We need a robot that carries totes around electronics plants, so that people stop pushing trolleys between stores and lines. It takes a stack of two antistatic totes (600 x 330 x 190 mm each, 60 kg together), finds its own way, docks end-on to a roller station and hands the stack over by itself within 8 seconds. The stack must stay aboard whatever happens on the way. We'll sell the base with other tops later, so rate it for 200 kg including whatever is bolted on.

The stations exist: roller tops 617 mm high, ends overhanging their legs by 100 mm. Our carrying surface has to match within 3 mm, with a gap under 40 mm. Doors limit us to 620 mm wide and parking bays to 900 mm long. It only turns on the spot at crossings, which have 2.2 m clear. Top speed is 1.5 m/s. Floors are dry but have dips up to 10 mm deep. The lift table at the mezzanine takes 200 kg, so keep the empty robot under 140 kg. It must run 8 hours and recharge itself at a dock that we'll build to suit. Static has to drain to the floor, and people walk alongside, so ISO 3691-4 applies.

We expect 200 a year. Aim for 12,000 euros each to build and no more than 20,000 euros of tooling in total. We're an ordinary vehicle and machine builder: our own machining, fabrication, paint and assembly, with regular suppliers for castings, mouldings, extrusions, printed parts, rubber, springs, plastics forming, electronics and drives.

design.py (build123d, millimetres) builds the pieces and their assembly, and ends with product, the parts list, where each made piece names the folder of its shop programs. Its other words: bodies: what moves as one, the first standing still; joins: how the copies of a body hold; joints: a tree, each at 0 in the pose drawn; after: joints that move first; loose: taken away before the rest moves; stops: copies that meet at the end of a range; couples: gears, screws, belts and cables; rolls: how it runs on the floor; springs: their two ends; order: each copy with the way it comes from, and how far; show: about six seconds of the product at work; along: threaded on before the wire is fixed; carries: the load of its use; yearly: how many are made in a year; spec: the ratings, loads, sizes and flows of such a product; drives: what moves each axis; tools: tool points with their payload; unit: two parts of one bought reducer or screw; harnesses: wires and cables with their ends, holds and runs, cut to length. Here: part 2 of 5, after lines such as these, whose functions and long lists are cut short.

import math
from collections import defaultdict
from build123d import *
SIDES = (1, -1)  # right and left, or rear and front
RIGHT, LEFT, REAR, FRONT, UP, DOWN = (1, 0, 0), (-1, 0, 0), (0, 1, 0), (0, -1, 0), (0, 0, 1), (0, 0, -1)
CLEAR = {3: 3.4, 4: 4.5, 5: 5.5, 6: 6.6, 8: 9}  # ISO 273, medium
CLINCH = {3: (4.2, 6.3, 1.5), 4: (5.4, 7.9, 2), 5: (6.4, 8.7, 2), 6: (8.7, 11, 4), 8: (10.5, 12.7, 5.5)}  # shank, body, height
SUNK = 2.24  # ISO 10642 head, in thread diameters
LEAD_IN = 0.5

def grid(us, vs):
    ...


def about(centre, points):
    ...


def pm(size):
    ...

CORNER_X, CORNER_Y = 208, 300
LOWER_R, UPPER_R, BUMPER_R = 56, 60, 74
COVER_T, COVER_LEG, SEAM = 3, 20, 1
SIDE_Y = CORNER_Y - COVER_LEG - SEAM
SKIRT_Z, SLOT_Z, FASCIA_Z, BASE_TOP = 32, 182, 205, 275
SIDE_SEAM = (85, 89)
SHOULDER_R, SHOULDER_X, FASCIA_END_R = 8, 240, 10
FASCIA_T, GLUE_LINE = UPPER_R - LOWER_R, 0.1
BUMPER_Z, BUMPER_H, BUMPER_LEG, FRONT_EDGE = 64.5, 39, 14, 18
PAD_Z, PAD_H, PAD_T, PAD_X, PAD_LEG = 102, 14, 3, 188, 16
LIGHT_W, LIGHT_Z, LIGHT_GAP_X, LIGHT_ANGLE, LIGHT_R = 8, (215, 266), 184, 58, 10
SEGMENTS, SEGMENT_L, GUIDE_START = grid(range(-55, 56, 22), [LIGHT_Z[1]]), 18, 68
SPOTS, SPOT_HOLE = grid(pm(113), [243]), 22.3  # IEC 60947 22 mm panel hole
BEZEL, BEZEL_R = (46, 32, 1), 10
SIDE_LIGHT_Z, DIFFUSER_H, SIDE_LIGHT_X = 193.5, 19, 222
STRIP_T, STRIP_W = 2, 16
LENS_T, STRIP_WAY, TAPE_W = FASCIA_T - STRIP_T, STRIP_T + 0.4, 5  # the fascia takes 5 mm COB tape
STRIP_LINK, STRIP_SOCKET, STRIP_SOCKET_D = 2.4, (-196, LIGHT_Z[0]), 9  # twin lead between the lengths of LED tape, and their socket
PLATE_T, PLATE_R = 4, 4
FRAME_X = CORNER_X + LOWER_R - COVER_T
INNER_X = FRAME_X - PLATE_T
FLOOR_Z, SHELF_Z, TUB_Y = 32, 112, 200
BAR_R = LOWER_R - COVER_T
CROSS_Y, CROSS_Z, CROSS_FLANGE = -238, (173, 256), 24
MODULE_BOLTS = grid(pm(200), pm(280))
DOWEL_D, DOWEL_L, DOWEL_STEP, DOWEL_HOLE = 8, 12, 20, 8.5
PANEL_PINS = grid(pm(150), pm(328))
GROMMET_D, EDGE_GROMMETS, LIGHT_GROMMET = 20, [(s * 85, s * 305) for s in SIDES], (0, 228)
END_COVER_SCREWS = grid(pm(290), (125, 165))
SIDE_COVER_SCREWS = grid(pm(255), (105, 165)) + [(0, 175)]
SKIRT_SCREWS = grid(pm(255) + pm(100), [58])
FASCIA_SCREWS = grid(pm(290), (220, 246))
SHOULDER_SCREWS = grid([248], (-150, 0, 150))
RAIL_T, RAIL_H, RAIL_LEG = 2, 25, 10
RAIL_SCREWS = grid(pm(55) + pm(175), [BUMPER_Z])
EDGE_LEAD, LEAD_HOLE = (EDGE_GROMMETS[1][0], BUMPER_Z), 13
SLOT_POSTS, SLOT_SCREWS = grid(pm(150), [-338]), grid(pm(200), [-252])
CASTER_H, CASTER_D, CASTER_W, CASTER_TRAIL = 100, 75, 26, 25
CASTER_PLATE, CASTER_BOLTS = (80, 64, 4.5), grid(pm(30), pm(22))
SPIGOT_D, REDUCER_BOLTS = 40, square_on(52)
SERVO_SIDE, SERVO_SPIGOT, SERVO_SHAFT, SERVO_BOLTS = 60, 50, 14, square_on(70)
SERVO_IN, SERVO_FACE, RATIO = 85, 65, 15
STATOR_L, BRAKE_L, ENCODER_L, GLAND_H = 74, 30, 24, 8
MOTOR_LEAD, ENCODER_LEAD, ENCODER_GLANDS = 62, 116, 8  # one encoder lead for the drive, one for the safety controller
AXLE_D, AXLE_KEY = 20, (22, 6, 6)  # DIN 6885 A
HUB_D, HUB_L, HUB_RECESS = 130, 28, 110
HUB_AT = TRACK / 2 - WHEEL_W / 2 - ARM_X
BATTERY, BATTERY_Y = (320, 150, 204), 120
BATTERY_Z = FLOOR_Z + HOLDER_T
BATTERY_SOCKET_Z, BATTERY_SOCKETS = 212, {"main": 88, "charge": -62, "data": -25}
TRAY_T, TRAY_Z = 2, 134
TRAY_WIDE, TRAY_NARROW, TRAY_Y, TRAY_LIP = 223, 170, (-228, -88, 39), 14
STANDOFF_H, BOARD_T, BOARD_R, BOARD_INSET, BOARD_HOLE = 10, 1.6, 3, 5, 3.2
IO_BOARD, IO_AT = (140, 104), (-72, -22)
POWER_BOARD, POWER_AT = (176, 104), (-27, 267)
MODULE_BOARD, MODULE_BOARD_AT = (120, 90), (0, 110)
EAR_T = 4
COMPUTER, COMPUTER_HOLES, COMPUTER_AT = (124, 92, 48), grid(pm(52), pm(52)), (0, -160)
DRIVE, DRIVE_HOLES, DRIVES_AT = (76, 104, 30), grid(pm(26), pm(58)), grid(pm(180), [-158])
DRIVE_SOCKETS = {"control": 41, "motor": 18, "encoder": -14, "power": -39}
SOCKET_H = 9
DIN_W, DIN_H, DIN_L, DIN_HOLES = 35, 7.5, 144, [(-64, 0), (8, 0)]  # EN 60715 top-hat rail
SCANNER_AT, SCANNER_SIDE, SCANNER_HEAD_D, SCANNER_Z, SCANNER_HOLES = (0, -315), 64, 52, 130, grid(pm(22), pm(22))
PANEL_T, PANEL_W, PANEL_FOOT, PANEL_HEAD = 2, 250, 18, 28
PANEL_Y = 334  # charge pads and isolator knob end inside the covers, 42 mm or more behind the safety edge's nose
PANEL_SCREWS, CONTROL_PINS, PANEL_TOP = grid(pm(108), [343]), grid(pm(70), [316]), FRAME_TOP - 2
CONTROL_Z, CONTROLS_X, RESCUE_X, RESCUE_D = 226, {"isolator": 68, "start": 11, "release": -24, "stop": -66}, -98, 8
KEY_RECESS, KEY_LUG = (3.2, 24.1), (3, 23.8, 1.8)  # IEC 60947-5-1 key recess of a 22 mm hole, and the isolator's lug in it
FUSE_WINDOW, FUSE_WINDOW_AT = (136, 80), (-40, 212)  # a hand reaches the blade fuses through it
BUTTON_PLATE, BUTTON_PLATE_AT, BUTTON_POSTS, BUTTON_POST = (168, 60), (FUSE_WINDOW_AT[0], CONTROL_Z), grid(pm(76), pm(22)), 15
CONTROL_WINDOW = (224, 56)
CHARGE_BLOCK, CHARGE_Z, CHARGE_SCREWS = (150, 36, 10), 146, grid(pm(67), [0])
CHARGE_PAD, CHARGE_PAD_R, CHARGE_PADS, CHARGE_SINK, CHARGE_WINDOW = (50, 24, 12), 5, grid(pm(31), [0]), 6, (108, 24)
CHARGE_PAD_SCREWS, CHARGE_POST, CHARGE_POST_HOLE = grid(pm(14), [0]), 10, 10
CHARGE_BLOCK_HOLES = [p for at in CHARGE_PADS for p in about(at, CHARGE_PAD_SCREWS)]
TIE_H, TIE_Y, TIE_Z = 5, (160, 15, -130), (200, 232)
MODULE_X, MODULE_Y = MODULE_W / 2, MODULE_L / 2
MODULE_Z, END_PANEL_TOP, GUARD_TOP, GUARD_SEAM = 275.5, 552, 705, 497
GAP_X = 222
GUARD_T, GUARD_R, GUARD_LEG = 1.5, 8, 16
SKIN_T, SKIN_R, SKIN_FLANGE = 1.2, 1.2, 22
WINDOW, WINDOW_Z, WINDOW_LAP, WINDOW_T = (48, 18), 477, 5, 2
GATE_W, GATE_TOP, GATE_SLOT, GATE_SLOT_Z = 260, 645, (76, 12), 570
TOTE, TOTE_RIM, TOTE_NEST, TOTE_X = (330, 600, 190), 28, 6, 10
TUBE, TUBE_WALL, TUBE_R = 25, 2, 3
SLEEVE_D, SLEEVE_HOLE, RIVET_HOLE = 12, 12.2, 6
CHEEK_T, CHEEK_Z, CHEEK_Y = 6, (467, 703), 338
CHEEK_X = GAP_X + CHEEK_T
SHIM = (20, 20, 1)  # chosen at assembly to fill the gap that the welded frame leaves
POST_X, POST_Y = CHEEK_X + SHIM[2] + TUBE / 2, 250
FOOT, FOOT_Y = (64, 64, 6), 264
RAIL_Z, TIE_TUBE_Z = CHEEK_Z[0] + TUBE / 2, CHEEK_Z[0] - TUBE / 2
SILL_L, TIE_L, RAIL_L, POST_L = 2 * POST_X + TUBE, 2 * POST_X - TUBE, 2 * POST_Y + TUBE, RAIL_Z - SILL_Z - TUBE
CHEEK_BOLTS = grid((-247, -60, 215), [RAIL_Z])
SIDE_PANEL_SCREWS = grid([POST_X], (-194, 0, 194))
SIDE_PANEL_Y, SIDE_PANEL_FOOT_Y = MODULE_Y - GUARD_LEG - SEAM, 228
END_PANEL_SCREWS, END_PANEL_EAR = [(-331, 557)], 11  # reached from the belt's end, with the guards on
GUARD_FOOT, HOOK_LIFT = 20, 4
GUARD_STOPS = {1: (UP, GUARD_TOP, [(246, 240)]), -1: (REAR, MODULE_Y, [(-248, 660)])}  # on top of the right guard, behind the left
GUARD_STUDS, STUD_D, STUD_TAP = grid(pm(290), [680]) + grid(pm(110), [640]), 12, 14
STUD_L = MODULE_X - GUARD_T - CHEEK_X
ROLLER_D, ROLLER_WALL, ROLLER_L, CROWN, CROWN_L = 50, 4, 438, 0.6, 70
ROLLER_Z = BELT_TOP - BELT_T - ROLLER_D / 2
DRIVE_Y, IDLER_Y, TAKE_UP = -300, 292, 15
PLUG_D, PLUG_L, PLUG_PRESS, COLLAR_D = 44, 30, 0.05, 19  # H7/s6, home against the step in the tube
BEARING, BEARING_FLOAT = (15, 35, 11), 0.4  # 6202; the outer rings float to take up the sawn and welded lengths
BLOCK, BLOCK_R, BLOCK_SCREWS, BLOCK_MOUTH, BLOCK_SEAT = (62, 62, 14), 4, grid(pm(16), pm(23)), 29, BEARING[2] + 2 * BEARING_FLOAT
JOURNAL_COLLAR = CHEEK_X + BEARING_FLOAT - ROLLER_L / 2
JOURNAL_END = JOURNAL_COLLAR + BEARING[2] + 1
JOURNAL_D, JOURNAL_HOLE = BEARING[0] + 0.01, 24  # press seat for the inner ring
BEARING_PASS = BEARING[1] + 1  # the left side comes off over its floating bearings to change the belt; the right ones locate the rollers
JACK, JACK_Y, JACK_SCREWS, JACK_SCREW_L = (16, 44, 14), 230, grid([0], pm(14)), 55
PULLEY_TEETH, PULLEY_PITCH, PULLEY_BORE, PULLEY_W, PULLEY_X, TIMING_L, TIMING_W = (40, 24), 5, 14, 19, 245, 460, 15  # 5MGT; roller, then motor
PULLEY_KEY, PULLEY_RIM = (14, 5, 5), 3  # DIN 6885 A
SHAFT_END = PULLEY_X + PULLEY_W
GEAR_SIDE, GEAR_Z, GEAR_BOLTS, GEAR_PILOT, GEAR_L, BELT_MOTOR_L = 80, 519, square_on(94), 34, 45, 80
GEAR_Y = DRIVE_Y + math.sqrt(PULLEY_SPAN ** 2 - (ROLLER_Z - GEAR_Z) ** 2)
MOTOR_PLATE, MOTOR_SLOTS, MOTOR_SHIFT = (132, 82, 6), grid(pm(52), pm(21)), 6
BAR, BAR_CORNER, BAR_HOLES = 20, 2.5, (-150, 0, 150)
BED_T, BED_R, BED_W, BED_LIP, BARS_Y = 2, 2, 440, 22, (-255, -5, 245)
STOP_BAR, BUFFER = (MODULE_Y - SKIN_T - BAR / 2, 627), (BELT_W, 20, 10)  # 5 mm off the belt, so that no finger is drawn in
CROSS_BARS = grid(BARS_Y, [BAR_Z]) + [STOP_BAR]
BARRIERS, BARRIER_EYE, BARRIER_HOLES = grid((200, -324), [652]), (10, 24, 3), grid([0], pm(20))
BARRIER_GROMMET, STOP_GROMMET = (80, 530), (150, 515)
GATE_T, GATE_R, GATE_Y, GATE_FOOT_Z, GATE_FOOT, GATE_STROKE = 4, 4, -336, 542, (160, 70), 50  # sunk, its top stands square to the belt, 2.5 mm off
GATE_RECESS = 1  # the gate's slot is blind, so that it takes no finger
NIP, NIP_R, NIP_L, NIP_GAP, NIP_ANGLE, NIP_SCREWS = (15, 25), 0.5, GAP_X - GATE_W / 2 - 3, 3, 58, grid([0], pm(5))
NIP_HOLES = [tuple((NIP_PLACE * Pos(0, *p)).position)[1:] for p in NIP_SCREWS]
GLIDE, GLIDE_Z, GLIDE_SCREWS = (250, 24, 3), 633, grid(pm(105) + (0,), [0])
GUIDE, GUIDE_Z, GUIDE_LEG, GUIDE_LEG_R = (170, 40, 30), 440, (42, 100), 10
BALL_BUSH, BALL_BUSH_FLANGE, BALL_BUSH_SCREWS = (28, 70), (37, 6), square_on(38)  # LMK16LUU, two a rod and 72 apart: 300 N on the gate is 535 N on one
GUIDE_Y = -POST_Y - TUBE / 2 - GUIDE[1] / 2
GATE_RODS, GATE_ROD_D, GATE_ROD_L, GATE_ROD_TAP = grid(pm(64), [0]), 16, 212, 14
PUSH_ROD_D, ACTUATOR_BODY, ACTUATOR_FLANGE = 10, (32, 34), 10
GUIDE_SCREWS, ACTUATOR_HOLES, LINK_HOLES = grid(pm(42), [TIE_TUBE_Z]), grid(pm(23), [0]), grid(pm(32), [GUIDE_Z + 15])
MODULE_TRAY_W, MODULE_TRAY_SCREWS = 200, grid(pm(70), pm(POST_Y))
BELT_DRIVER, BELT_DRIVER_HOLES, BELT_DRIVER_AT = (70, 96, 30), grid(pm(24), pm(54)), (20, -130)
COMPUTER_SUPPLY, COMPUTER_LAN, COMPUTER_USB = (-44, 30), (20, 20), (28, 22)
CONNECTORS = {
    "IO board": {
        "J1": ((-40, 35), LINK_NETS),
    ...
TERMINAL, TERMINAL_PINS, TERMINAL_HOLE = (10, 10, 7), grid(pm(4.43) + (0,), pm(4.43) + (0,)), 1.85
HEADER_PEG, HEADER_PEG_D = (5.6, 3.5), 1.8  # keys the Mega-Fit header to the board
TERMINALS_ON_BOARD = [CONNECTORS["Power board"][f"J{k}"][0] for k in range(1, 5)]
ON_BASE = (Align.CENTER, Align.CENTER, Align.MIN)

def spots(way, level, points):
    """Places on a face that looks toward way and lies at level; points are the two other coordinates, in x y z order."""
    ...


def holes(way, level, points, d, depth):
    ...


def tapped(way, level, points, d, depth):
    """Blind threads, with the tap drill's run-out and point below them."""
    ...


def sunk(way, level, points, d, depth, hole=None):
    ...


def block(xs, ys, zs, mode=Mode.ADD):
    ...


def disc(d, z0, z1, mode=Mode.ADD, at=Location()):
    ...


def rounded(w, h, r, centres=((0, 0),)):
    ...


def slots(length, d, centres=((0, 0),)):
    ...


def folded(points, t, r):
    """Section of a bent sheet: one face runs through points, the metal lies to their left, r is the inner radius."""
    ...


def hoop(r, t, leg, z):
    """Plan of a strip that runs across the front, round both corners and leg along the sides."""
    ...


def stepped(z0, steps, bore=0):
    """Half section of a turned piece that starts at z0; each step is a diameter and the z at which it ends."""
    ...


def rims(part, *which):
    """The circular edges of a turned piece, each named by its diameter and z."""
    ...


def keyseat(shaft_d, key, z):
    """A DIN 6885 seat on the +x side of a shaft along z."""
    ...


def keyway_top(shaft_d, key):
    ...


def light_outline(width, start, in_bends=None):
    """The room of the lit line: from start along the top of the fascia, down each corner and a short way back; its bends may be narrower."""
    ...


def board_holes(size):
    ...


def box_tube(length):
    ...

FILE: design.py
def make_control_panel():
    """Two pins in the deck steady its top against a blow on the stop button; it bears none of the deck's load."""
    foot = SHELF_Z + PANEL_T
    with BuildPart() as part:
        corners = [(PANEL_Y + PANEL_FOOT, foot), (PANEL_Y, foot), (PANEL_Y, PANEL_TOP), (PANEL_Y - PANEL_HEAD, PANEL_TOP)]
        extrude(Plane.YZ * folded(corners, PANEL_T, PANEL_T), PANEL_W / 2, both=True)
        holes(UP, PANEL_TOP, CONTROL_PINS, CLEAR[8], PANEL_T)
        holes(UP, foot, PANEL_SCREWS, CLEAR[4], PANEL_T)
        holes(REAR, PANEL_Y, [(CONTROLS_X["isolator"], CONTROL_Z)], SPOT_HOLE, PANEL_T)
        recess = [CONTROLS_X["isolator"] + x for x in pm(KEY_RECESS[0] / 2)]
        block(recess, (PANEL_Y - PANEL_T, PANEL_Y), (CONTROL_Z, CONTROL_Z + KEY_RECESS[1] - SPOT_HOLE / 2), Mode.SUBTRACT)
        holes(REAR, PANEL_Y, panel_nuts(), CLINCH[4][0], PANEL_T)
        for size, at in ((CHARGE_WINDOW, (0, CHARGE_Z)), (FUSE_WINDOW, FUSE_WINDOW_AT)):
            extrude(Plane.XZ.offset(-PANEL_Y) * rounded(*size, 5, [at]), PANEL_T, mode=Mode.SUBTRACT)
    return part.part


def panel_nuts():
    return about((0, CHARGE_Z), CHARGE_SCREWS) + about(BUTTON_PLATE_AT, BUTTON_POSTS)


def make_button_plate():
    """Carries the buttons in front of the fuse window, and comes off with four screws and one plug."""
    x = BUTTON_PLATE_AT[0]
    with BuildPart() as part:
        extrude(rounded(*BUTTON_PLATE, 4), PANEL_T)
        holes(UP, PANEL_T, BUTTON_POSTS, CLEAR[4], PANEL_T)
        holes(UP, PANEL_T, [(CONTROLS_X[name] - x, 0) for name in ("start", "release", "stop")], SPOT_HOLE, PANEL_T)
        holes(UP, PANEL_T, [(RESCUE_X - x, 0)], RESCUE_D + 0.3, PANEL_T)
    return part.part


def make_charge_block():
    w, h, t = CHARGE_BLOCK
    with BuildPart() as part:
        extrude(rounded(w, h, 5), t)
        pockets = rounded(CHARGE_PAD[0] + 0.4, CHARGE_PAD[1] + 0.4, CHARGE_PAD_R, CHARGE_PADS)
        extrude(Plane.XY.offset(t) * pockets, -CHARGE_SINK, mode=Mode.SUBTRACT)
        holes(UP, t, CHARGE_PADS, CHARGE_POST_HOLE, t)
        holes(UP, t, CHARGE_BLOCK_HOLES, CLEAR[4], t)
        sunk(UP, t, CHARGE_SCREWS, 4, t)
    return part.part


def make_charge_pad():
    w, h, t = CHARGE_PAD
    with BuildPart() as part:
        extrude(rounded(w, h, CHARGE_PAD_R), t)
        chamfer(part.edges().group_by(Axis.Z)[-1], 1)
        tapped(DOWN, 0, [(0, 0)] + CHARGE_PAD_SCREWS, 4, 7.5)
    return part.part


def circuit_board(size):
    with BuildPart() as part:
        extrude(rounded(*size, BOARD_R), BOARD_T)
        holes(UP, BOARD_T, board_holes(size), BOARD_HOLE, BOARD_T)
    return part.part


def make_io_board():
    return circuit_board(IO_BOARD)


def make_power_board():
    with BuildPart() as part:
        add(circuit_board(POWER_BOARD))
        holes(UP, BOARD_T, [pin for at in TERMINALS_ON_BOARD for pin in about(at, TERMINAL_PINS)], TERMINAL_HOLE, BOARD_T)
        holes(UP, BOARD_T, about(CONNECTORS["Power board"]["J14"][0], [HEADER_PEG]), HEADER_PEG_D, BOARD_T)
    return part.part


def make_module_board():
    return circuit_board(MODULE_BOARD)


# ---- Covers and lights of the base
def make_front_cover():
    with BuildPart() as part:
        extrude(hoop(LOWER_R, COVER_T, COVER_LEG, SKIRT_Z), SLOT_Z - SKIRT_Z)
        holes(RIGHT, 0, END_COVER_SCREWS[2:], CLEAR[4], MODULE_X)
        holes(FRONT, -CORNER_Y - LOWER_R, RAIL_SCREWS, CLEAR[5], COVER_T)
        holes(FRONT, -CORNER_Y - LOWER_R, [EDGE_LEAD], LEAD_HOLE, COVER_T)
    return part.part


def make_rear_cover():
    with BuildPart() as part:
        add(make_front_cover())
        window = rounded(CHARGE_BLOCK[0] + 2, CHARGE_BLOCK[1] + 2, 6, [(0, CHARGE_Z)])  # for the charge contacts
        extrude(Plane.XZ.offset(CORNER_Y) * window, LOWER_R, mode=Mode.SUBTRACT)
    return part.part


def upper_cover(bottom, r=UPPER_R, t=COVER_T):
    with BuildPart() as part:
        extrude(hoop(r, t, COVER_LEG, bottom), BASE_TOP - bottom)
        holes(RIGHT, 0, FASCIA_SCREWS[2:], CLEAR[4], MODULE_X)
    return part.part


def fascia_layer(r, t):
    with BuildPart() as part:
        add(upper_cover(FASCIA_Z, r, t))
        fillet(part.edges().filter_by(Axis.X).group_by(Axis.Y)[-1], FASCIA_END_R)
        holes(FRONT, -CORNER_Y - r, SPOTS, SPOT_HOLE, t)
    return part.part


def make_fascia():
    """Cemented all over to its backing, which makes a groove of the slot; the LED tape passes behind the bars between the segments."""
    slot, back = LIGHT_W + 2 * GLUE_LINE, -CORNER_Y - LOWER_R
    with BuildPart() as part:
        add(fascia_layer(UPPER_R, FASCIA_T))
        add(light_outline(slot, GUIDE_START - GLUE_LINE), mode=Mode.SUBTRACT)
        extrude(Plane.XZ.offset(CORNER_Y) * rounded(SEGMENT_L + 2 * GLUE_LINE, slot, 2, SEGMENTS), UPPER_R, mode=Mode.SUBTRACT)
        block(pm(GUIDE_START + slot), (back - STRIP_WAY, back), [LIGHT_Z[1] + z for z in pm(slot / 2)], Mode.SUBTRACT)
    return part.part


def make_fascia_backing():
    """Runs unbroken from screws to screws, and carries fascia, LED tape and lamps."""
    with BuildPart() as part:
        add(fascia_layer(LOWER_R, COVER_T))
        holes(FRONT, -CORNER_Y - LOWER_R, [STRIP_SOCKET], STRIP_SOCKET_D, COVER_T)
    return part.part


def make_tail_cover():
    with BuildPart() as part:
        add(upper_cover(SLOT_Z + SEAM))
        window = rounded(*CONTROL_WINDOW, 10, [(0, CONTROL_Z)])  # for the controls
        extrude(Plane.XZ.offset(CORNER_Y) * window, UPPER_R, mode=Mode.SUBTRACT)
    return part.part


def make_cover_pad():
    """Bonded inside the legs of the tail cover, which stand off the frame."""
    span = FASCIA_SCREWS[1][1] - FASCIA_SCREWS[0][1]
    with BuildPart() as part:
        extrude(rounded(16, span + 16, 4), UPPER_R - LOWER_R)
        holes(UP, 0, grid([0], pm(span / 2)), CLEAR[5], UPPER_R - LOWER_R)
    return part.part


def make_right_light_guide():
    with BuildPart() as part:
        extrude(hoop(UPPER_R, LENS_T, COVER_LEG, FASCIA_Z), BASE_TOP - FASCIA_Z)
        add(light_outline(LIGHT_W, GUIDE_START), mode=Mode.INTERSECT)
        split(bisect_by=Plane.YZ)
    return part.part


def make_left_light_guide():
    with BuildPart() as part:
        add(make_right_light_guide())
        mirror(about=Plane.YZ, mode=Mode.REPLACE)
    return part.part


def make_light_segment():
    """The middle of the lit line is a row of short segments."""
    with BuildPart() as part:
        extrude(rounded(SEGMENT_L, LIGHT_W, 2), LENS_T)
    return part.part


def make_lamp_bezel():
    w, h, t = BEZEL
    with BuildPart() as part:
        extrude(rounded(w, h, BEZEL_R), t)
        holes(UP, t, [(0, 0)], SPOT_HOLE, t)
    return part.part


def side_light_path(stand_off, t):
    """Along the side plate, and round into the scanner slot."""
    x, y = FRAME_X + stand_off + t, CROSS_Y - stand_off - t
    return folded([(SIDE_LIGHT_X, y), (x, y), (x, SIDE_Y)], t, PLATE_T + stand_off)


def make_side_diffuser():
    with BuildPart() as part:
        extrude(side_light_path(STRIP_T, COVER_T), DIFFUSER_H / 2, both=True)
    return part.part


def flat_cover(low, high, screws):
    with BuildPart() as part:
        extrude(rounded(2 * SIDE_Y, high - low, 1.5, [(0, (low + high) / 2)]), COVER_T)
        holes(UP, COVER_T, screws, CLEAR[4], COVER_T)
    return part.part


def make_side_cover():
    return flat_cover(SIDE_SEAM[1], SLOT_Z, SIDE_COVER_SCREWS)


def make_skirt():
    return flat_cover(SKIRT_Z, SIDE_SEAM[0], SKIRT_SCREWS)


def make_shoulder_cover():
    x = CORNER_X + UPPER_R
    with BuildPart() as part:
        extrude(Plane.XZ * folded([(x, FASCIA_Z), (x, BASE_TOP), (SHOULDER_X, BASE_TOP)], COVER_T, SHOULDER_R - COVER_T), SIDE_Y, both=True)
        holes(UP, BASE_TOP, SHOULDER_SCREWS, CLEAR[4], COVER_T)
    return part.part


def make_slot_floor():
    r, rear = BAR_R - 0.5, CROSS_Y - 0.5 - PLATE_R
    with BuildPart() as part:
        with BuildSketch():
            RectangleRounded(2 * (CORNER_X + r), 2 * (CORNER_Y + r), r)
            with Locations((0, rear)):
                Rectangle(2 * INNER_X - 1, CORNER_Y, align=(Align.CENTER, Align.MAX), mode=Mode.INTERSECT)
                SlotCenterToCenter(2 * (rear - SCANNER_AT[1]), SCANNER_HEAD_D + 4, rotation=90, mode=Mode.SUBTRACT)
        extrude(amount=COVER_T)
        holes(UP, COVER_T, SLOT_POSTS + SLOT_SCREWS, CLEAR[4], COVER_T)
    return part.part


def make_bumper_rail():
    r = LOWER_R + RAIL_T
    with BuildPart() as part:
        extrude(hoop(r, RAIL_T, RAIL_LEG, BUMPER_Z), RAIL_H / 2, both=True)
        holes(FRONT, -CORNER_Y - r, RAIL_SCREWS, 5, RAIL_T)
        holes(FRONT, -CORNER_Y - r, [EDGE_LEAD], LEAD_HOLE, RAIL_T)
    return part.part


def make_corner_pad():
    r = LOWER_R + PAD_T
    with BuildPart() as part:
        extrude(folded([(PAD_X - CORNER_X, -r), (r, -r), (r, PAD_LEG)], PAD_T, LOWER_R), PAD_H / 2, both=True)
        tips = part.edges().filter_by(Axis.Y).group_by(Axis.X)[0] + part.edges().filter_by(Axis.X).group_by(Axis.Y)[-1]
        fillet(tips, PAD_H / 2 - 1)
    return part.part


# ---- Module frame: tubes lie along x
def make_frame_sill():
    with BuildPart() as part:
        box_tube(SILL_L)
        holes(UP, TUBE / 2, [(x, 0) for x, y in MODULE_TRAY_SCREWS if y > 0], RIVET_HOLE, TUBE_WALL)
        holes(UP, TUBE / 2, grid(pm(POST_X), [0]), CLEAR[5], TUBE_WALL)  # vents the posts
    return part.part


def make_frame_post():
    with BuildPart() as part:
        box_tube(POST_L)
    return part.part


def make_frame_tie():
    with BuildPart() as part:
        box_tube(TIE_L)
        holes(REAR, 0, about((0, -TIE_TUBE_Z), GUIDE_SCREWS), SLEEVE_HOLE, TUBE)
    return part.part


def make_frame_rail():
    with BuildPart() as part:
        box_tube(RAIL_L)
        holes(REAR, 0, about((0, -RAIL_Z), CHEEK_BOLTS), SLEEVE_HOLE, TUBE)
        holes(UP, TUBE / 2, [(y, 0) for _, y in SIDE_PANEL_SCREWS], RIVET_HOLE, TUBE_WALL)
    return part.part


def make_frame_sleeve():
    """Welded through a tube, so that a screw can't crush it."""
    with BuildPart() as part:
        revolve(stepped(-TUBE / 2, [(SLEEVE_D, TUBE / 2)], CLEAR[6]))
        chamfer(rims(part, *((SLEEVE_D, z) for z in pm(TUBE / 2))), 1.5)  # takes the weld, which is dressed flush
    return part.part


def make_frame_foot():
    w, l, t = FOOT
    with BuildPart() as part:
        extrude(rounded(w, l, 5, [(0, FOOT_Y - MODULE_BOLTS[0][1])]), t)
        holes(UP, t, [(0, 0)], CLEAR[8], t)
        holes(UP, t, grid(pm(DOWEL_STEP), [0]), DOWEL_HOLE, t)
    return part.part


def make_module_tray():
    x = MODULE_TRAY_W / 2
    with BuildPart() as part:
        extrude(Plane.XZ * folded([(-x, TRAY_LIP), (-x, 0), (x, 0), (x, TRAY_LIP)], TRAY_T, TRAY_T), RAIL_L / 2, both=True)
        holes(UP, TRAY_T, MODULE_TRAY_SCREWS, CLEAR[4], TRAY_T)
        holes(UP, TRAY_T, about(BELT_DRIVER_AT, BELT_DRIVER_HOLES), CLINCH[4][0], TRAY_T)
        holes(UP, TRAY_T, about(MODULE_BOARD_AT, board_holes(MODULE_BOARD)), CLINCH[3][0], TRAY_T)
    return part.part


# ---- Conveyor
def conveyor_side(side):
    """Side plate of the conveyor and black inner face of a guard; its inner face lies at x = 0."""
    out, inward, far = (side, 0, 0), (-side, 0, 0), side * CHEEK_T
    opening = JOURNAL_HOLE if side > 0 else BEARING_PASS
    with BuildPart() as part:
        with BuildSketch(Plane.YZ):
            with Locations((0, sum(CHEEK_Z) / 2)):
                RectangleRounded(2 * CHEEK_Y, CHEEK_Z[1] - CHEEK_Z[0], 2)
            with Locations((DRIVE_Y, ROLLER_Z)):
                Circle(opening / 2, mode=Mode.SUBTRACT)
            with Locations((IDLER_Y, ROLLER_Z)):
                SlotCenterToCenter(TAKE_UP, opening, mode=Mode.SUBTRACT)
            with Locations(*BARRIERS):
                RectangleRounded(*BARRIER_EYE, mode=Mode.SUBTRACT)
        extrude(amount=far)
        holes(out, far, CHEEK_BOLTS, CLINCH[6][0], CHEEK_T)
        holes(out, far, CROSS_BARS, CLEAR[6], CHEEK_T)
        holes(out, far, NIP_HOLES, CLEAR[4], CHEEK_T)
        holes(out, far, END_PANEL_SCREWS + [p for at in BARRIERS for p in about(at, BARRIER_HOLES)], 4, CHEEK_T)
        holes(out, far, [STOP_GROMMET], GROMMET_D, CHEEK_T)
        blocks = about((DRIVE_Y, ROLLER_Z), BLOCK_SCREWS) + about((IDLER_Y, ROLLER_Z), BLOCK_SCREWS) + about((JACK_Y, ROLLER_Z), JACK_SCREWS)
        holes(out, far, blocks, 5, CHEEK_T)
        sunk(inward, 0, GUARD_STUDS, 6, CHEEK_T)
    return part.part


def make_right_conveyor_side():
    with BuildPart() as part:
        add(conveyor_side(1))
        extrude(Plane.YZ * slots(JOURNAL_HOLE + MOTOR_SHIFT, JOURNAL_HOLE, [(GEAR_Y, GEAR_Z)]), CHEEK_T, mode=Mode.SUBTRACT)
        holes(RIGHT, 0, about((GEAR_Y, GEAR_Z), MOTOR_SLOTS), 5, CHEEK_T)
    return part.part


def make_left_conveyor_side():
    with BuildPart() as part:
        add(conveyor_side(-1))
        holes(RIGHT, 0, [BARRIER_GROMMET], GROMMET_D, CHEEK_T)
    return part.part


def make_cross_bar():
    """Three carry the bed; the fourth closes the rear end and holds the rear panel."""
    with BuildPart() as part:
        extrude(Plane.YZ * rounded(BAR, BAR, BAR_CORNER), GAP_X, both=True)
        for s in SIDES:
            tapped((s, 0, 0), s * GAP_X, [(0, 0)], 6, 16)
        holes(REAR, 0, grid(BAR_HOLES, [0]), 5, BAR)
    return part.part


def make_nip_guard():
    """Fills the gap between belt and front panel beside the gate; its face stands square to the belt, so that no wedge is left."""
    with BuildPart() as part:
        extrude(Plane.YZ * rounded(*NIP, NIP_R), NIP_L / 2, both=True)
        tapped(RIGHT, NIP_L / 2, NIP_SCREWS, 4, 12)
    return part.part


def make_slider_bed():
    front, rear, top = BARS_Y[0] - BAR / 2 - BED_T, BARS_Y[-1] + BAR / 2 + BED_T, BAR / 2 + BED_T
    with BuildPart() as part:
        extrude(Plane.YZ * folded([(rear, top - BED_LIP), (rear, top), (front, top), (front, top - BED_LIP)], BED_T, BED_R), BED_W / 2, both=True)
        holes(REAR, 0, grid(BAR_HOLES, [0]), CLEAR[5], MODULE_Y)
    return part.part


def make_roller_tube():
    """Tapered toward both ends, so that the belt centres itself."""
    half, r, bore = ROLLER_L / 2, ROLLER_D / 2, ROLLER_D / 2 - ROLLER_WALL
    with BuildPart() as part:
        with BuildSketch(Plane.XZ):
            Polygon((bore, -half), (r - CROWN / 2, -half), (r, CROWN_L - half), (r, half - CROWN_L), (r - CROWN / 2, half), (bore, half), align=None)
        revolve()
        for s in SIDES:
            disc(PLUG_D, s * half, s * (half - PLUG_L), Mode.SUBTRACT)
        chamfer(rims(part, (PLUG_D, half), (PLUG_D, -half)), LEAD_IN)
    return part.part


def journal_steps():
    return [(PLUG_D + PLUG_PRESS, 0), (COLLAR_D, JOURNAL_COLLAR), (JOURNAL_D, JOURNAL_END)]


def make_journal():
    with BuildPart() as part:
        revolve(stepped(-PLUG_L, journal_steps()))
        chamfer(rims(part, (PLUG_D, -PLUG_L), (BEARING[0], JOURNAL_END)), LEAD_IN)
    return part.part


def make_drive_journal():
    seat, end = PULLEY_BORE - 0.03, SHAFT_END - ROLLER_L / 2
    with BuildPart() as part:
        revolve(stepped(-PLUG_L, journal_steps() + [(seat, end)]))
        with Locations((0, 0, JOURNAL_END)):
            Cone(JOURNAL_D / 2, seat / 2, 1, align=ON_BASE)  # leads the bearing on
        chamfer(rims(part, (PLUG_D, -PLUG_L), (PULLEY_BORE, end)), LEAD_IN)
        keyseat(PULLEY_BORE, PULLEY_KEY, end - PULLEY_W / 2)
    return part.part


def bearing_housing():
    w, h, t = BLOCK
    with BuildPart() as part:
        extrude(rounded(w, h, BLOCK_R), t)
        disc(BEARING[1], 0, BLOCK_SEAT, Mode.SUBTRACT)  # H7 seat for a 6202
        disc(BLOCK_MOUTH, 0, t, Mode.SUBTRACT)
        chamfer(rims(part, (BEARING[1], 0)), LEAD_IN)
    return part.part


def make_bearing_block():
    with BuildPart() as part:
        add(bearing_housing())
        sunk(UP, BLOCK[2], BLOCK_SCREWS, 5, BLOCK[2])  # the pulley runs over the heads
    return part.part


def make_tension_block():
    with BuildPart() as part:
        add(bearing_housing())
        extrude(slots(TAKE_UP + CLEAR[5], CLEAR[5], BLOCK_SCREWS), BLOCK[2], mode=Mode.SUBTRACT)
    return part.part


def make_jack_block():
    w, h, t = JACK
    with BuildPart() as part:
        extrude(rounded(w, h, 2), t)
        holes(UP, t, JACK_SCREWS, CLEAR[5], t)
        holes(RIGHT, 0, [(0, t / 2)], 6, w)
    return part.part


def make_motor_plate():
    w, h, t = MOTOR_PLATE
    with BuildPart() as part:
        extrude(rounded(w, h, 5), t)
        extrude(slots(MOTOR_SHIFT + CLEAR[5], CLEAR[5], MOTOR_SLOTS), t, mode=Mode.SUBTRACT)
        holes(UP, t, [(0, 0)], GEAR_PILOT + 0.3, t)
        holes(UP, t, GEAR_BOLTS, 5, t)
    return part.part


def make_stop_buffer():
    w, h, t = BUFFER
    with BuildPart() as part:
        extrude(rounded(w, h, 3), t)
    return part.part


# ---- Stop gate
def make_gate():
    foot_w, foot_l = GATE_FOOT
    with BuildPart() as part:
        extrude(Plane.YZ * folded([(GATE_Y, GATE_TOP), (GATE_Y, GATE_FOOT_Z), (GATE_Y + foot_l, GATE_FOOT_Z)], GATE_T, GATE_R), GATE_W / 2, both=True)
        fillet(part.edges().filter_by(Axis.Y).group_by(Axis.Z)[-1], 5)
        extrude(rounded(GATE_W - foot_w, foot_l, 6, grid(pm(GATE_W / 2), [GATE_Y + foot_l])), GATE_TOP, mode=Mode.SUBTRACT)
        extrude(Plane.XZ.offset(-GATE_Y) * rounded(*GATE_SLOT, 3, [(0, GATE_SLOT_Z)]), -GATE_RECESS, mode=Mode.SUBTRACT)
        holes(UP, GATE_FOOT_Z, about((0, GUIDE_Y), GATE_RODS), CLEAR[8], GATE_T)
        holes(UP, GATE_FOOT_Z, [(0, GUIDE_Y)], CLEAR[5], GATE_T)
        holes(FRONT, GATE_Y, about((0, GLIDE_Z), GLIDE_SCREWS), 3, GATE_T)
    return part.part


def make_glide_strip():
    """Lets the gate slide down a tote that bears on it."""
    w, h, t = GLIDE
    with BuildPart() as part:
        extrude(rounded(w, h, 3), t)
        sunk(UP, t, GLIDE_SCREWS, 3, t)
    return part.part

def make_gate_guide():
    """A bridge over the actuator, with two legs that are bored right through for a ball bush at each end."""
    (w, l, h), (leg_w, drop) = GUIDE, GUIDE_LEG
    screws = [p for at in GATE_RODS for p in about(at, BALL_BUSH_SCREWS)]
    with BuildPart() as part:
        with BuildSketch(Plane.XZ):
            with Locations((0, (h - drop) / 2)):
                RectangleRounded(w, h + drop, 2)
            with Locations((0, -drop)):
                RectangleRounded(w - 2 * leg_w, 2 * drop, GUIDE_LEG_R, mode=Mode.SUBTRACT)
        extrude(amount=l / 2, both=True)
        holes(UP, h, GATE_RODS, BALL_BUSH[0], h + drop)
        chamfer(rims(part, (BALL_BUSH[0], h), (BALL_BUSH[0], -drop)), LEAD_IN)
        tapped(UP, h, screws, 4, 10)
        tapped(DOWN, -drop, screws, 4, 10)
        holes(UP, h, [(0, 0)], PUSH_ROD_D + 3, h)
        holes(UP, h, ACTUATOR_HOLES, CLEAR[4], h)
        tapped(REAR, l / 2, about((0, -GUIDE_Z), GUIDE_SCREWS), 6, 17)
        tapped(FRONT, -l / 2, about((0, -GUIDE_Z), LINK_HOLES), 4, 10)
    return part.part


def make_gate_rod():
    """Runs free at both ends of the stroke, which the actuator's end switches set."""
    with BuildPart() as part:
        disc(GATE_ROD_D, -GATE_ROD_L, 0)
        chamfer(part.edges().filter_by(GeomType.CIRCLE), 2 * LEAD_IN)
        tapped(UP, 0, [(0, 0)], 8, GATE_ROD_TAP)
    return part.part


# ---- Guards and panels of the module
def guard_sheet(side):
    """One folded sheet: outer face, rounded top, and two corner posts that reach down to the base and are rounded there."""
    x, y, inner = MODULE_X, MODULE_Y, GAP_X + SEAM / 2
    low, high = MODULE_Z + GUARD_R + GUARD_T, GUARD_TOP - GUARD_R - GUARD_T
    with BuildPart() as part:
        extrude(Plane.XY.offset(low) * folded([(inner, -y), (x, -y), (x, y), (inner, y)], GUARD_T, GUARD_T), high - low)
        section = folded([(x - GUARD_FOOT, MODULE_Z), (x, MODULE_Z), (x, GUARD_TOP), (inner, GUARD_TOP)], GUARD_T, GUARD_R - GUARD_T)
        extrude(Plane.XZ * section, y - 2 * GUARD_T, both=True)
        for s in SIDES:  # the posts close the ends of top and foot
            with BuildSketch(Plane.XZ.offset(s * y)) as cap:
                with Locations((inner, GUARD_TOP)):
                    Rectangle(x - 2 * GUARD_T - inner, GUARD_TOP - MODULE_Z, align=(Align.MIN, Align.MAX))
                fillet(cap.vertices().group_by(Axis.X)[-1], GUARD_R - GUARD_T)
            extrude(amount=-s * GUARD_T)
        block((inner, x), pm(y - GUARD_LEG), (MODULE_Z, GUARD_SEAM), Mode.SUBTRACT)
        with Locations(turned(side) * spots(*GUARD_STOPS[side])[0]):
            Hole(SPOT_HOLE / 2, GUARD_T)  # stop button
    return part.part


def make_right_guard():
    return guard_sheet(1)


def make_left_guard():
    return guard_sheet(-1)


def make_guard_stud():
    with BuildPart() as part:
        disc(STUD_D, 0, STUD_L)
        tapped(UP, STUD_L, [(0, 0)], 6, STUD_TAP)
    return part.part


def make_side_panel():
    """Hooks over three screw heads on the base, and is screwed to the frame's rail under the guard."""
    x, top = MODULE_X, RAIL_Z + TUBE / 2 + SKIN_T
    with BuildPart() as part:
        section = folded([(SHOULDER_X, MODULE_Z), (x, MODULE_Z), (x, top), (CHEEK_X + 4, top)], SKIN_T, GUARD_R - SKIN_T)
        extrude(Plane.XZ * section, SIDE_PANEL_Y, both=True)
        for s in SIDES:  # the foot passes between the frame's sills
            block((SHOULDER_X, x - 12), (s * SIDE_PANEL_FOOT_Y, s * SIDE_PANEL_Y), (MODULE_Z, MODULE_Z + SKIN_T), Mode.SUBTRACT)
        holes(UP, top, SIDE_PANEL_SCREWS, CLEAR[4], SKIN_T)
        holes(UP, MODULE_Z, SHOULDER_SCREWS, 7.8, SKIN_T)
    return part.part


def end_panel(top, flange_top):
    """Hooks over two pins in the deck; top is the upper end of its section."""
    y, back, bend = -MODULE_Y, SKIN_FLANGE - MODULE_Y, SKIN_R + SKIN_T
    low = MODULE_Z + bend + SKIN_T
    with BuildPart() as part:
        extrude(Plane.YZ * folded([*top, (y, MODULE_Z), (back, MODULE_Z)], SKIN_T, SKIN_R), GAP_X - bend - SKIN_T, both=True)
        across = folded([(-GAP_X, back), (-GAP_X, y), (GAP_X, y), (GAP_X, back)], SKIN_T, SKIN_R)
        extrude(Plane.XY.offset(low) * across, flange_top - low)
        holes(UP, MODULE_Z, [p for p in PANEL_PINS if p[1] < 0], CLEAR[8], SKIN_T)
    return part.part


def make_front_panel():
    """An ear on each side flange is screwed to the conveyor's side."""
    ear_y, ear_z = END_PANEL_SCREWS[0]
    with BuildPart() as part:
        add(end_panel(grid((12 - MODULE_Y, -MODULE_Y), [END_PANEL_TOP]), END_PANEL_TOP - SKIN_R - 2 * SKIN_T))
        ear = rounded(END_PANEL_EAR, 3 * END_PANEL_EAR, 4, [(ear_y, ear_z - END_PANEL_EAR)])
        for s in SIDES:
            extrude(Plane.YZ.offset(s * GAP_X) * ear, -s * SKIN_T)
        holes(RIGHT, 0, END_PANEL_SCREWS, CLEAR[4], GAP_X)
        block(pm(GAP_X), (ear_y + END_PANEL_EAR / 2, 0), (END_PANEL_TOP - END_PANEL_EAR, END_PANEL_TOP), Mode.SUBTRACT)  # clears the nip guards
        block(pm(GAP_X - NIP_L), (-MODULE_Y, -CORNER_Y), (END_PANEL_TOP - SKIN_R - SKIN_T, END_PANEL_TOP), Mode.SUBTRACT)  # the gate passes here
        extrude(Plane.XZ.offset(MODULE_Y) * rounded(*WINDOW, 1.5, [(0, WINDOW_Z)]), -SKIN_T, mode=Mode.SUBTRACT)
    return part.part


def make_rear_panel():
    """Rises to the stop bar, to which it is screwed, and so shuts the idler in."""
    z = STOP_BAR[1]
    with BuildPart() as part:
        add(end_panel([(-MODULE_Y, z + BAR / 2)], z - BAR / 2 - HOOK_LIFT - SEAM))
        holes(FRONT, -MODULE_Y, grid(BAR_HOLES, [z]), CLEAR[6], SKIN_T)
    return part.part


def make_window():
    with BuildPart() as part:
        extrude(rounded(WINDOW[0] + 2 * WINDOW_LAP, WINDOW[1] + 2 * WINDOW_LAP, 2), WINDOW_T)
    return part.part


# ---- Standard parts
CAP_HEAD = {3: 5.5, 4: 7, 5: 8.5, 6: 10, 8: 13}
BUTTON_HEAD = {3: 5.7, 4: 7.6, 5: 9.5, 6: 10.5}
HEX_HEAD = {5: 3.5, 6: 4}
HEX_KEY = {3: 2.5, 4: 3, 5: 4, 6: 5, 8: 6}
SMALL_KEY = {3: 2, 4: 2.5, 5: 3, 6: 4, 8: 5}
NUT = {5: (8, 4.7), 6: (10, 5.2), 12: (18, 10.8)}


def hexagon(flats, z0, z1, mode=Mode.ADD):
    with BuildSketch(Plane.XY.offset(z0)) as sketch:
        RegularPolygon(flats / 2, 6, major_radius=False)
    extrude(sketch.sketch, z1 - z0, mode=mode)


def make_cap_screw(d, length):
    with BuildPart() as part:
        revolve(stepped(-length, [(d, 0), (CAP_HEAD[d], d)]))
        hexagon(HEX_KEY[d], 0.45 * d, d, Mode.SUBTRACT)
    return part.part


def make_button_screw(d, length):
    r, h = BUTTON_HEAD[d] / 2, 0.55 * d
    with BuildPart() as part:
        with BuildSketch(Plane.XZ):
            Polygon((0, -length), (d / 2, -length), (d / 2, 0), (r, 0), (r, 0.15 * h), (0.9 * r, 0.4 * h), (0.45 * r, h), (0, h), align=None)
        revolve()
        hexagon(SMALL_KEY[d], 0.3 * h, h, Mode.SUBTRACT)
    return part.part


def make_sunk_screw(d, length):
    r = SUNK * d / 2
    with BuildPart() as part:
        with BuildSketch(Plane.XZ):
            Polygon((0, -length), (d / 2, -length), (d / 2, d / 2 - r), (r, 0), (0, 0), align=None)
        revolve()
        hexagon(SMALL_KEY[d], -0.44 * d, 0, Mode.SUBTRACT)
    return part.part


def make_hex_screw(d, length):
    with BuildPart() as part:
        disc(d, -length, 0)
        hexagon(NUT[d][0], 0, HEX_HEAD[d])
    return part.part


def make_set_screw(d, length):
    with BuildPart() as part:
        disc(d, -length, 0)
        hexagon(d / 2, -d / 2, 0, Mode.SUBTRACT)
    return part.part


def make_nut(d, collar=0):
    flats, h = NUT[d]
    with BuildPart() as part:
        hexagon(flats, 0, h)
        if collar:
            disc(0.9 * flats, h, h + collar)
        disc(d, 0, h + collar, Mode.SUBTRACT)
    return part.part


def make_clinch_nut(d):
    shank, body, h = CLINCH[d]
    with BuildPart() as part:
        revolve(stepped(-0.9 if d < 8 else -2.2, [(shank, 0), (body, h)], d))
        if d == 8:
            revolve(stepped(-1, [(shank + 0.35, 0)], d))  # serrated ring that sinks into the sheet
    return part.part


def make_rivet_nut():
    """Its knurled shank ends flush with the tube's face at z = 0."""
    # The bulge that the setting tool raises under the wall is not drawn
    with BuildPart() as part:
        revolve(stepped(-8, [(RIVET_HOLE - 0.1, -TUBE_WALL), (RIVET_HOLE + 0.2, 0)], 4))
    return part.part


def make_shim():
    w, h, t = SHIM
    with BuildPart() as part:
        with BuildSketch():
            RectangleRounded(w, h, 2)
            with Locations((0, -h / 2)):
                SlotCenterToCenter(h, CLEAR[6], rotation=90, mode=Mode.SUBTRACT)
        extrude(amount=t / 2, both=True)
    return part.part


def make_board_standoff():
    with BuildPart() as part:
        revolve(stepped(0, [(CLINCH[3][0], STANDOFF_H)], 3))
    return part.part


def make_spacer(d, length):
    """Hexagon spacer, male below and female above."""
    with BuildPart() as part:
        hexagon({3: 5.5, 4: 7}[d], 0, length)
        disc(d, -PLATE_T, 0)
        disc(d, length - 2 * d - 1, length, Mode.SUBTRACT)
    return part.part


def make_dowel():
    with BuildPart() as part:
        disc(DOWEL_D, 0, DOWEL_L)
        chamfer(part.edges().filter_by(GeomType.CIRCLE), 0.8)
    return part.part


def make_clinch_stud():
    """Its head lies flush in the sheet, at z = 0."""
    with BuildPart() as part:
        disc(5, 0, 12)
        chamfer(rims(part, (5, 12)), 0.6)
    return part.part


def make_key(size):
    with BuildPart() as part:
        extrude(slots(*size[:2]), size[2])
    return part.part


def make_ring(bore, outside, width):
    with BuildPart() as part:
        revolve(stepped(0, [(outside, width)], bore))
    return part.part


def make_grommet(hole, sheet):
    with BuildPart() as part:
        revolve(stepped(-sheet - 1.5, [(hole + 2, -sheet), (hole, 0), (hole + 5, 2)], hole - 5))
    return part.part


def make_lead_bush(beyond):
    """Lines a hole in the frame, and reaches beyond it through what lies on the frame."""
    with BuildPart() as part:
        revolve(stepped(-PLATE_T - beyond, [(LEAD_HOLE - 0.8, 0.5 - PLATE_T), (LEAD_HOLE + 0.5, 0), (LEAD_HOLE + 3, 1.5)], 10.4))
    return part.part


def make_tie_mount():
    with BuildPart() as part:
        extrude(rounded(20, 20, 2), 1.5)
        block(pm(5), pm(4), (1.5, TIE_H))
        block(pm(3), pm(4), (1.5, 3.5), Mode.SUBTRACT)
    return part.part


def make_din_rail(length, screws):
    with BuildPart() as part:
        section = folded([(-DIN_W / 2, DIN_H - 1), (-13.5, DIN_H - 1), (-13.5, 0), (13.5, 0), (13.5, DIN_H - 1), (DIN_W / 2, DIN_H - 1)], 1, 0.5)
        extrude(Plane.YZ * section, length / 2, both=True)
        holes(UP, 1, screws, CLEAR[4], 1)
    return part.part


# ---- Bought running gear
def make_caster_plate():
    w, l, t = CASTER_PLATE
    with BuildPart() as part:
        extrude(Plane.XY.offset(CASTER_H) * rounded(w, l, 6), -t)
        disc(56, CASTER_H - 12, CASTER_H - t)  # double ball race
        disc(30.2, CASTER_H - 12, CASTER_H - 9, Mode.SUBTRACT)
        disc(44.2, CASTER_H - 9, CASTER_H - 4, Mode.SUBTRACT)
        holes(UP, CASTER_H, CASTER_BOLTS, CLEAR[8], t)
    return part.part


def make_caster_fork():
    crown, axle = CASTER_H - 18, (CASTER_TRAIL, CASTER_D / 2)
    with BuildPart() as part:
        revolve(stepped(crown, [(54, CASTER_H - 12.2), (30, CASTER_H - 8.9), (44, CASTER_H - 4)]))
        for s in SIDES:
            with BuildSketch(Plane.YZ.offset(s * (CASTER_W / 2 + 2))):
                Polygon((-20, crown + 1), (axle[0] - 10, axle[1] - 6), (axle[0] + 11.5, axle[1] + 2), (20, crown + 1), align=None)
                with Locations(axle):
                    Circle(12)
            extrude(amount=s * 3)
        at = spots(RIGHT, 0, [axle])[0]
        disc(10, *pm(CASTER_W / 2 + 5), at=at)
        for s in SIDES:
            disc(15, s * (CASTER_W / 2 + 5), s * (CASTER_W / 2 + 8), at=at)
    return part.part


def make_caster_wheel():
    half = CASTER_W / 2
    with BuildPart() as part:
        revolve(stepped(-half - 1.9, [(26, -half), (CASTER_D, half), (26, half + 1.9)], 10.06))
        fillet(rims(part, (CASTER_D, half), (CASTER_D, -half)), 5)
    return part.part


SERVO_MOUNT = Plane((-SERVO_FACE, 0, -SERVO_IN), x_dir=DOWN, z_dir=RIGHT).location  # the motor's flange on the reducer


def make_reducer_case():
    """Right-angle planetary reducer: output flange at z = 0, motor flange toward -x."""
    half = SERVO_SIDE / 2
    with BuildPart() as part:
        revolve(stepped(-SERVO_IN - half, [(SERVO_SIDE, 0), (SPIGOT_D - 0.04, 3)]))
        block((-SERVO_FACE, 0), pm(half), (-SERVO_IN - half, -SERVO_IN + half))
        revolve(stepped(-SERVO_IN - 15.1, [(25.06, -42.1), (48, -17.9), (25.06, 3)]), mode=Mode.SUBTRACT)
        disc(SERVO_SPIGOT, 0, 4, Mode.SUBTRACT, SERVO_MOUNT)
        disc(24.06, 0, SERVO_FACE - 5, Mode.SUBTRACT, SERVO_MOUNT)
        disc(33, 33.9, 42.1, Mode.SUBTRACT, SERVO_MOUNT)
        holes(UP, 0, REDUCER_BOLTS, 5, 10)
        holes(LEFT, -SERVO_FACE, about((0, -SERVO_IN), SERVO_BOLTS), 5, 11)
    return part.part


def make_reducer_output():
    """Planet carrier and wheel shaft."""
    end = HUB_AT + HUB_L - 1
    with BuildPart() as part:
        revolve(stepped(-SERVO_IN - 15, [(25, -42), (46, -18), (25, HUB_AT), (AXLE_D - 0.03, end)]))
        chamfer(rims(part, (AXLE_D, end)), LEAD_IN)
        keyseat(AXLE_D, AXLE_KEY, HUB_AT + HUB_L / 2 - 0.5)
        holes(UP, end, [(0, 0)], 6, 16)
    return part.part


def make_reducer_input():
    with BuildPart() as part:
        revolve(stepped(5, [(24, 34), (32, 42), (24, SERVO_FACE - 13.5)]))
        disc(SERVO_SHAFT + 0.02, 5, 31, Mode.SUBTRACT)
        block((0, keyway_top(SERVO_SHAFT, PULLEY_KEY)), pm(PULLEY_KEY[1] / 2), (5, 31), Mode.SUBTRACT)
    return part.part


def servo_section():
    with BuildSketch() as sketch:
        Rectangle(SERVO_SIDE, SERVO_SIDE)
        with Locations(*grid(pm(SERVO_SIDE / 2), pm(SERVO_SIDE / 2))):
            RectangleRounded(21, 21, 5, mode=Mode.SUBTRACT)  # ways for the flange screws
    return sketch.sketch


def make_servo_stator():
    with BuildPart() as part:
        extrude(rounded(SERVO_SIDE, SERVO_SIDE, 3), -7)
        extrude(servo_section(), -STATOR_L)
        disc(SERVO_SPIGOT - 0.04, 0, 3)
        disc(14, 0, GLAND_H, at=spots(REAR, SERVO_SIDE / 2, [(0, -MOTOR_LEAD)])[0])
        revolve(stepped(-STATOR_L, [(SERVO_SHAFT + 0.06, -62.1), (31, -13.9), (SERVO_SHAFT + 0.06, 3)]), mode=Mode.SUBTRACT)
        holes(UP, 0, SERVO_BOLTS, CLEAR[5], 7)
    return part.part


def make_servo_brake():
    with BuildPart() as part:
        extrude(Plane.XY.offset(-STATOR_L) * servo_section(), -BRAKE_L)
        revolve(stepped(-STATOR_L - BRAKE_L, [(16, -STATOR_L - 16.2), (46, -STATOR_L - 12.8), (16, -STATOR_L)]), mode=Mode.SUBTRACT)
    return part.part


def make_servo_encoder():
    front = -STATOR_L - BRAKE_L
    with BuildPart() as part:
        extrude(Plane.XY.offset(front) * servo_section(), -ENCODER_L)
        for gland in spots(REAR, SERVO_SIDE / 2, grid(pm(ENCODER_GLANDS), [-ENCODER_LEAD])):
            disc(12, 0, GLAND_H, at=gland)
        disc(44, front - ENCODER_L + 3, front, Mode.SUBTRACT)
    return part.part


def make_servo_rotor():
    """Shaft with its key, magnets, brake disc and code disc."""
    d = SERVO_SHAFT
    with BuildPart() as part:
        revolve(stepped(-ENCODER_LEAD - 4, [(d, -ENCODER_LEAD), (36, 1 - ENCODER_LEAD), (d, -STATOR_L - 16), (44, -STATOR_L - 13), (d, -62),
                                            (30, -14), (d, 30)]))
        block((0, d / 2 + 2), pm(PULLEY_KEY[1] / 2), (8, 28))
    return part.part


# ---- Bought parts of the conveyor
def make_belt_gearmotor():
    with BuildPart() as part:
        extrude(rounded(GEAR_SIDE, GEAR_SIDE, 5), -GEAR_L)
        revolve(stepped(-GEAR_L - BELT_MOTOR_L, [(GEAR_SIDE - 4, -GEAR_L), (GEAR_PILOT, 3)]))
        chamfer(rims(part, (GEAR_SIDE - 4, -GEAR_L - BELT_MOTOR_L)), 3)
        revolve(stepped(-35.1, [(PULLEY_BORE + 0.04, -24.1), (52, -11.9), (PULLEY_BORE + 0.04, 3)]), mode=Mode.SUBTRACT)
        holes(UP, 0, GEAR_BOLTS, CLEAR[5], GEAR_L)
    return part.part


def make_gearmotor_shaft():
    d, end = PULLEY_BORE - 0.02, SHAFT_END - GAP_X + MOTOR_PLATE[2]
    with BuildPart() as part:
        revolve(stepped(-35, [(d, -24), (50, -12), (d, end)]))
        keyseat(PULLEY_BORE, PULLEY_KEY, end - PULLEY_W / 2)
    return part.part


def make_pulley(teeth, d):
    rim = d + 2 * PULLEY_RIM
    with BuildPart() as part:
        revolve(stepped(0, [(rim, 1.5), (d, PULLEY_W - 1.5), (rim, PULLEY_W)], PULLEY_BORE))
        with BuildSketch(Plane.XY.offset(1.5)):
            with PolarLocations(d / 2 - 0.5, teeth):
                Circle(1.55)
        extrude(amount=PULLEY_W - 3, mode=Mode.SUBTRACT)
        block((0, keyway_top(PULLEY_BORE, PULLEY_KEY)), pm(PULLEY_KEY[1] / 2), (0, PULLEY_W), Mode.SUBTRACT)
        holes(RIGHT, d / 2, [(0, PULLEY_W / 2)], 4, d / 2)
    return part.part


def belt_outline(span, radii):
    """Two wheels on the x axis, and the straights that join them."""
    lean, wheels = math.asin((radii[0] - radii[1]) / span), list(zip(pm(-span / 2), radii))
    run = [(x + r * math.sin(lean), r * math.cos(lean)) for x, r in wheels]
    with BuildSketch() as sketch:
        Polygon(*((x, -y) for x, y in run), *run[::-1], align=None)
        for x, r in wheels:
            with Locations((x, 0)):
                Circle(r)
    return sketch.sketch


def make_belt(span, diameters, t, width):
    # The toothed belt is drawn without its teeth
    with BuildPart() as part:
        extrude(belt_outline(span, [d / 2 + t for d in diameters]), width / 2, both=True)
        extrude(belt_outline(span, [d / 2 for d in diameters]), width / 2, both=True, mode=Mode.SUBTRACT)
    return part.part


def make_gate_bush():
    """Flanged linear ball bush with two ball cages; z = 0 is the flange's seat."""
    (d, length), (side, t) = BALL_BUSH, BALL_BUSH_FLANGE
    with BuildPart() as part:
        extrude(rounded(side, side, 4), t)
        disc(d - 0.02, t - length, 0)
        holes(UP, t, [(0, 0)], GATE_ROD_D + 0.04, length)
        holes(UP, t, BALL_BUSH_SCREWS, CLEAR[4], t)
    return part.part


def make_gate_actuator():
    with BuildPart() as part:
        extrude(rounded(58, ACTUATOR_BODY[1], 4), -ACTUATOR_FLANGE)
        extrude(rounded(*ACTUATOR_BODY, 5), -75 - GATE_STROKE)
        revolve(stepped(-16 - GATE_STROKE, [(16.1, -8), (PUSH_ROD_D + 0.06, 0)]), mode=Mode.SUBTRACT)
        holes(UP, 0, ACTUATOR_HOLES, 4, ACTUATOR_FLANGE)
    return part.part


def make_actuator_rod():
    top = GATE_FOOT_Z - GUIDE_Z
    with BuildPart() as part:
        revolve(stepped(-16, [(16, -8), (PUSH_ROD_D, top)]))
        holes(UP, top, [(0, 0)], 5, 12)
    return part.part


def make_tote():
    w, l, h = TOTE
    body_w, body_l, under = w - 26, l - 26, h - TOTE_RIM
    with BuildPart() as part:
        extrude(rounded(body_w - 8, body_l - 8, 8), TOTE_NEST)
        extrude(Plane.XY.offset(TOTE_NEST) * rounded(body_w, body_l, 10), h - TOTE_NEST)
        extrude(Plane.XY.offset(TOTE_NEST) * rounded(w - 6, l - 6, 12), 3)
        extrude(Plane.XY.offset(under) * rounded(w, l, 12), TOTE_RIM)
        with BuildSketch(Plane.XY.offset(under)):  # the rim is a channel, open below
            RectangleRounded(w - 5, l - 5, 10)
            RectangleRounded(body_w, body_l, 10, mode=Mode.SUBTRACT)
        extrude(amount=TOTE_RIM - 3, mode=Mode.SUBTRACT)
        with BuildSketch(Plane.XY.offset(TOTE_NEST)):  # ribs
            with Locations(*grid(pm(122) + pm(140), [0])):
                Rectangle(3, l - 8)
            with Locations(*grid([0], pm(190) + pm(230) + pm(272))):
                Rectangle(w - 8, 3)
        extrude(amount=h - TOTE_NEST - 1)
        block(pm(55), pm(l / 2 - 1), (under - 5, under + 1))  # grips
        with BuildSketch(Plane.XY.offset(under - 22)):  # a short rib round each corner
            RectangleRounded(w - 2, l - 2, 12)
            Rectangle(244, l, mode=Mode.SUBTRACT)
            Rectangle(w, 380, mode=Mode.SUBTRACT)
        extrude(amount=3)
        extrude(Plane.XY.offset(TOTE_NEST + 3) * rounded(body_w - 5, body_l - 5, 8), h, mode=Mode.SUBTRACT)
        extrude(Plane.XY.offset(3) * rounded(body_w - 14, body_l - 14, 6), h, mode=Mode.SUBTRACT)
    return part.part


# ---- Bought electrics: each stands on z = 0
PLUG = {"SB50": (35.5, 16), "XT60": (15.5, 8.2), "RJ45": (11.7, 8.2), "USB-C": (8.3, 2.5), "JST XH 2": (7.3, 5.7), "JST XH 4": (12.3, 5.7),
        "Micro-Fit 2x2": (6.9, 6.9), "Micro-Fit 2x3": (9.9, 6.9), "Micro-Fit 2x4": (12.9, 6.9), "Micro-Fit 2x5": (15.9, 6.9),
        "Micro-Fit 2x6": (18.9, 6.9), "Micro-Fit 2x12": (36.9, 6.9), "Mini-Fit 2x2": (9.6, 9.6), "pluggable 5.08 5": (25.4, 15)}
CONTACTS = {"SB50": [(8, 0, 7, 3), (0, 0, 2, 17), (-8, 0, 7, 3)], "XT60": [(3.6, 0, 3, 3), (-3.6, 0, 3, 3)], "RJ45": [(0, 3.3, 8, 2.2)],
            "pluggable 5.08 5": [(5.08 * k, 0, 1, 1) for k in range(-2, 3)]}  # x, y and section


def socket(way, level, points, plug, proud=SOCKET_H):
    """A shroud that stands proud of a face, with the plug's room in it."""
    (w, h), depth = PLUG[plug], 15 if plug in ("SB50", "RJ45") else SOCKET_H
    with Locations(*spots(way, level, points)):
        Box(w + 3, h + 3, proud, align=ON_BASE)
        with Locations((0, 0, proud)):
            Box(w + 0.4, h + 0.4, 2 * depth, mode=Mode.SUBTRACT)
        for x, y, *size in CONTACTS.get(plug, []):
            with Locations((x, y, proud - depth)):
                Box(*size, depth - 0.5, align=ON_BASE)


def eared_case(size, screws):
    """A case on a foot plate that reaches out to its screws."""
    w, l, h = size
    extrude(rounded(max(w, 2 * screws[0][0] + 12), max(l, 2 * screws[0][1] + 12), 3), EAR_T)
    extrude(rounded(w, l, 3), h)
    holes(UP, EAR_T, screws, CLEAR[4], EAR_T)


def fins(size, xs, depth):
    with Locations(*((x, 0, size[2]) for x in xs)):
        Box(3, size[1], 2 * depth, mode=Mode.SUBTRACT)


def rail_case(size):
    """A case whose sprung foot snaps onto a top-hat rail; z = 0 is the rail's top."""
    w, l, h = size
    extrude(Plane.XY.offset(-4) * rounded(w, l, 2), h + 4)
    block(pm(w), pm(DIN_W / 2), (-1, 0), Mode.SUBTRACT)
    block(pm(w), pm(DIN_W / 2 - 0.5), (-4, 0), Mode.SUBTRACT)


def make_battery():
    w, l, h = BATTERY
    z = BATTERY_SOCKET_Z - BATTERY_Z
    with BuildPart() as part:
        Box(w, l, h, align=ON_BASE)
        fillet(part.edges(), 5)
        extrude(Plane.XY.offset(h) * rounded(90, 22, 8, grid(pm(90), [-48])), -18, mode=Mode.SUBTRACT)  # grips
        for name, plug in (("main", "SB50"), ("charge", "XT60"), ("data", "JST XH 2")):
            socket(REAR, l / 2, [(BATTERY_SOCKETS[name], z)], plug)
    return part.part


def make_computer():
    w, l, h = COMPUTER
    with BuildPart() as part:
        eared_case(COMPUTER, COMPUTER_HOLES)
        fins(COMPUTER, range(-24, 55, 6), 10)
        socket(UP, h, [COMPUTER_SUPPLY], "Micro-Fit 2x2")
        socket(FRONT, -l / 2, [COMPUTER_LAN], "RJ45", 1)
        socket(REAR, l / 2, [COMPUTER_USB], "USB-C", 1)
    return part.part


def make_servo_drive():
    with BuildPart() as part:
        eared_case(DRIVE, DRIVE_HOLES)
        fins(DRIVE, pm(21) + pm(27) + pm(33), 12)
        for name, plug in (("control", "Micro-Fit 2x6"), ("motor", "pluggable 5.08 5"), ("encoder", "Micro-Fit 2x4"), ("power", "XT60")):
            socket(UP, DRIVE[2], [(0, DRIVE_SOCKETS[name])], plug)
    return part.part
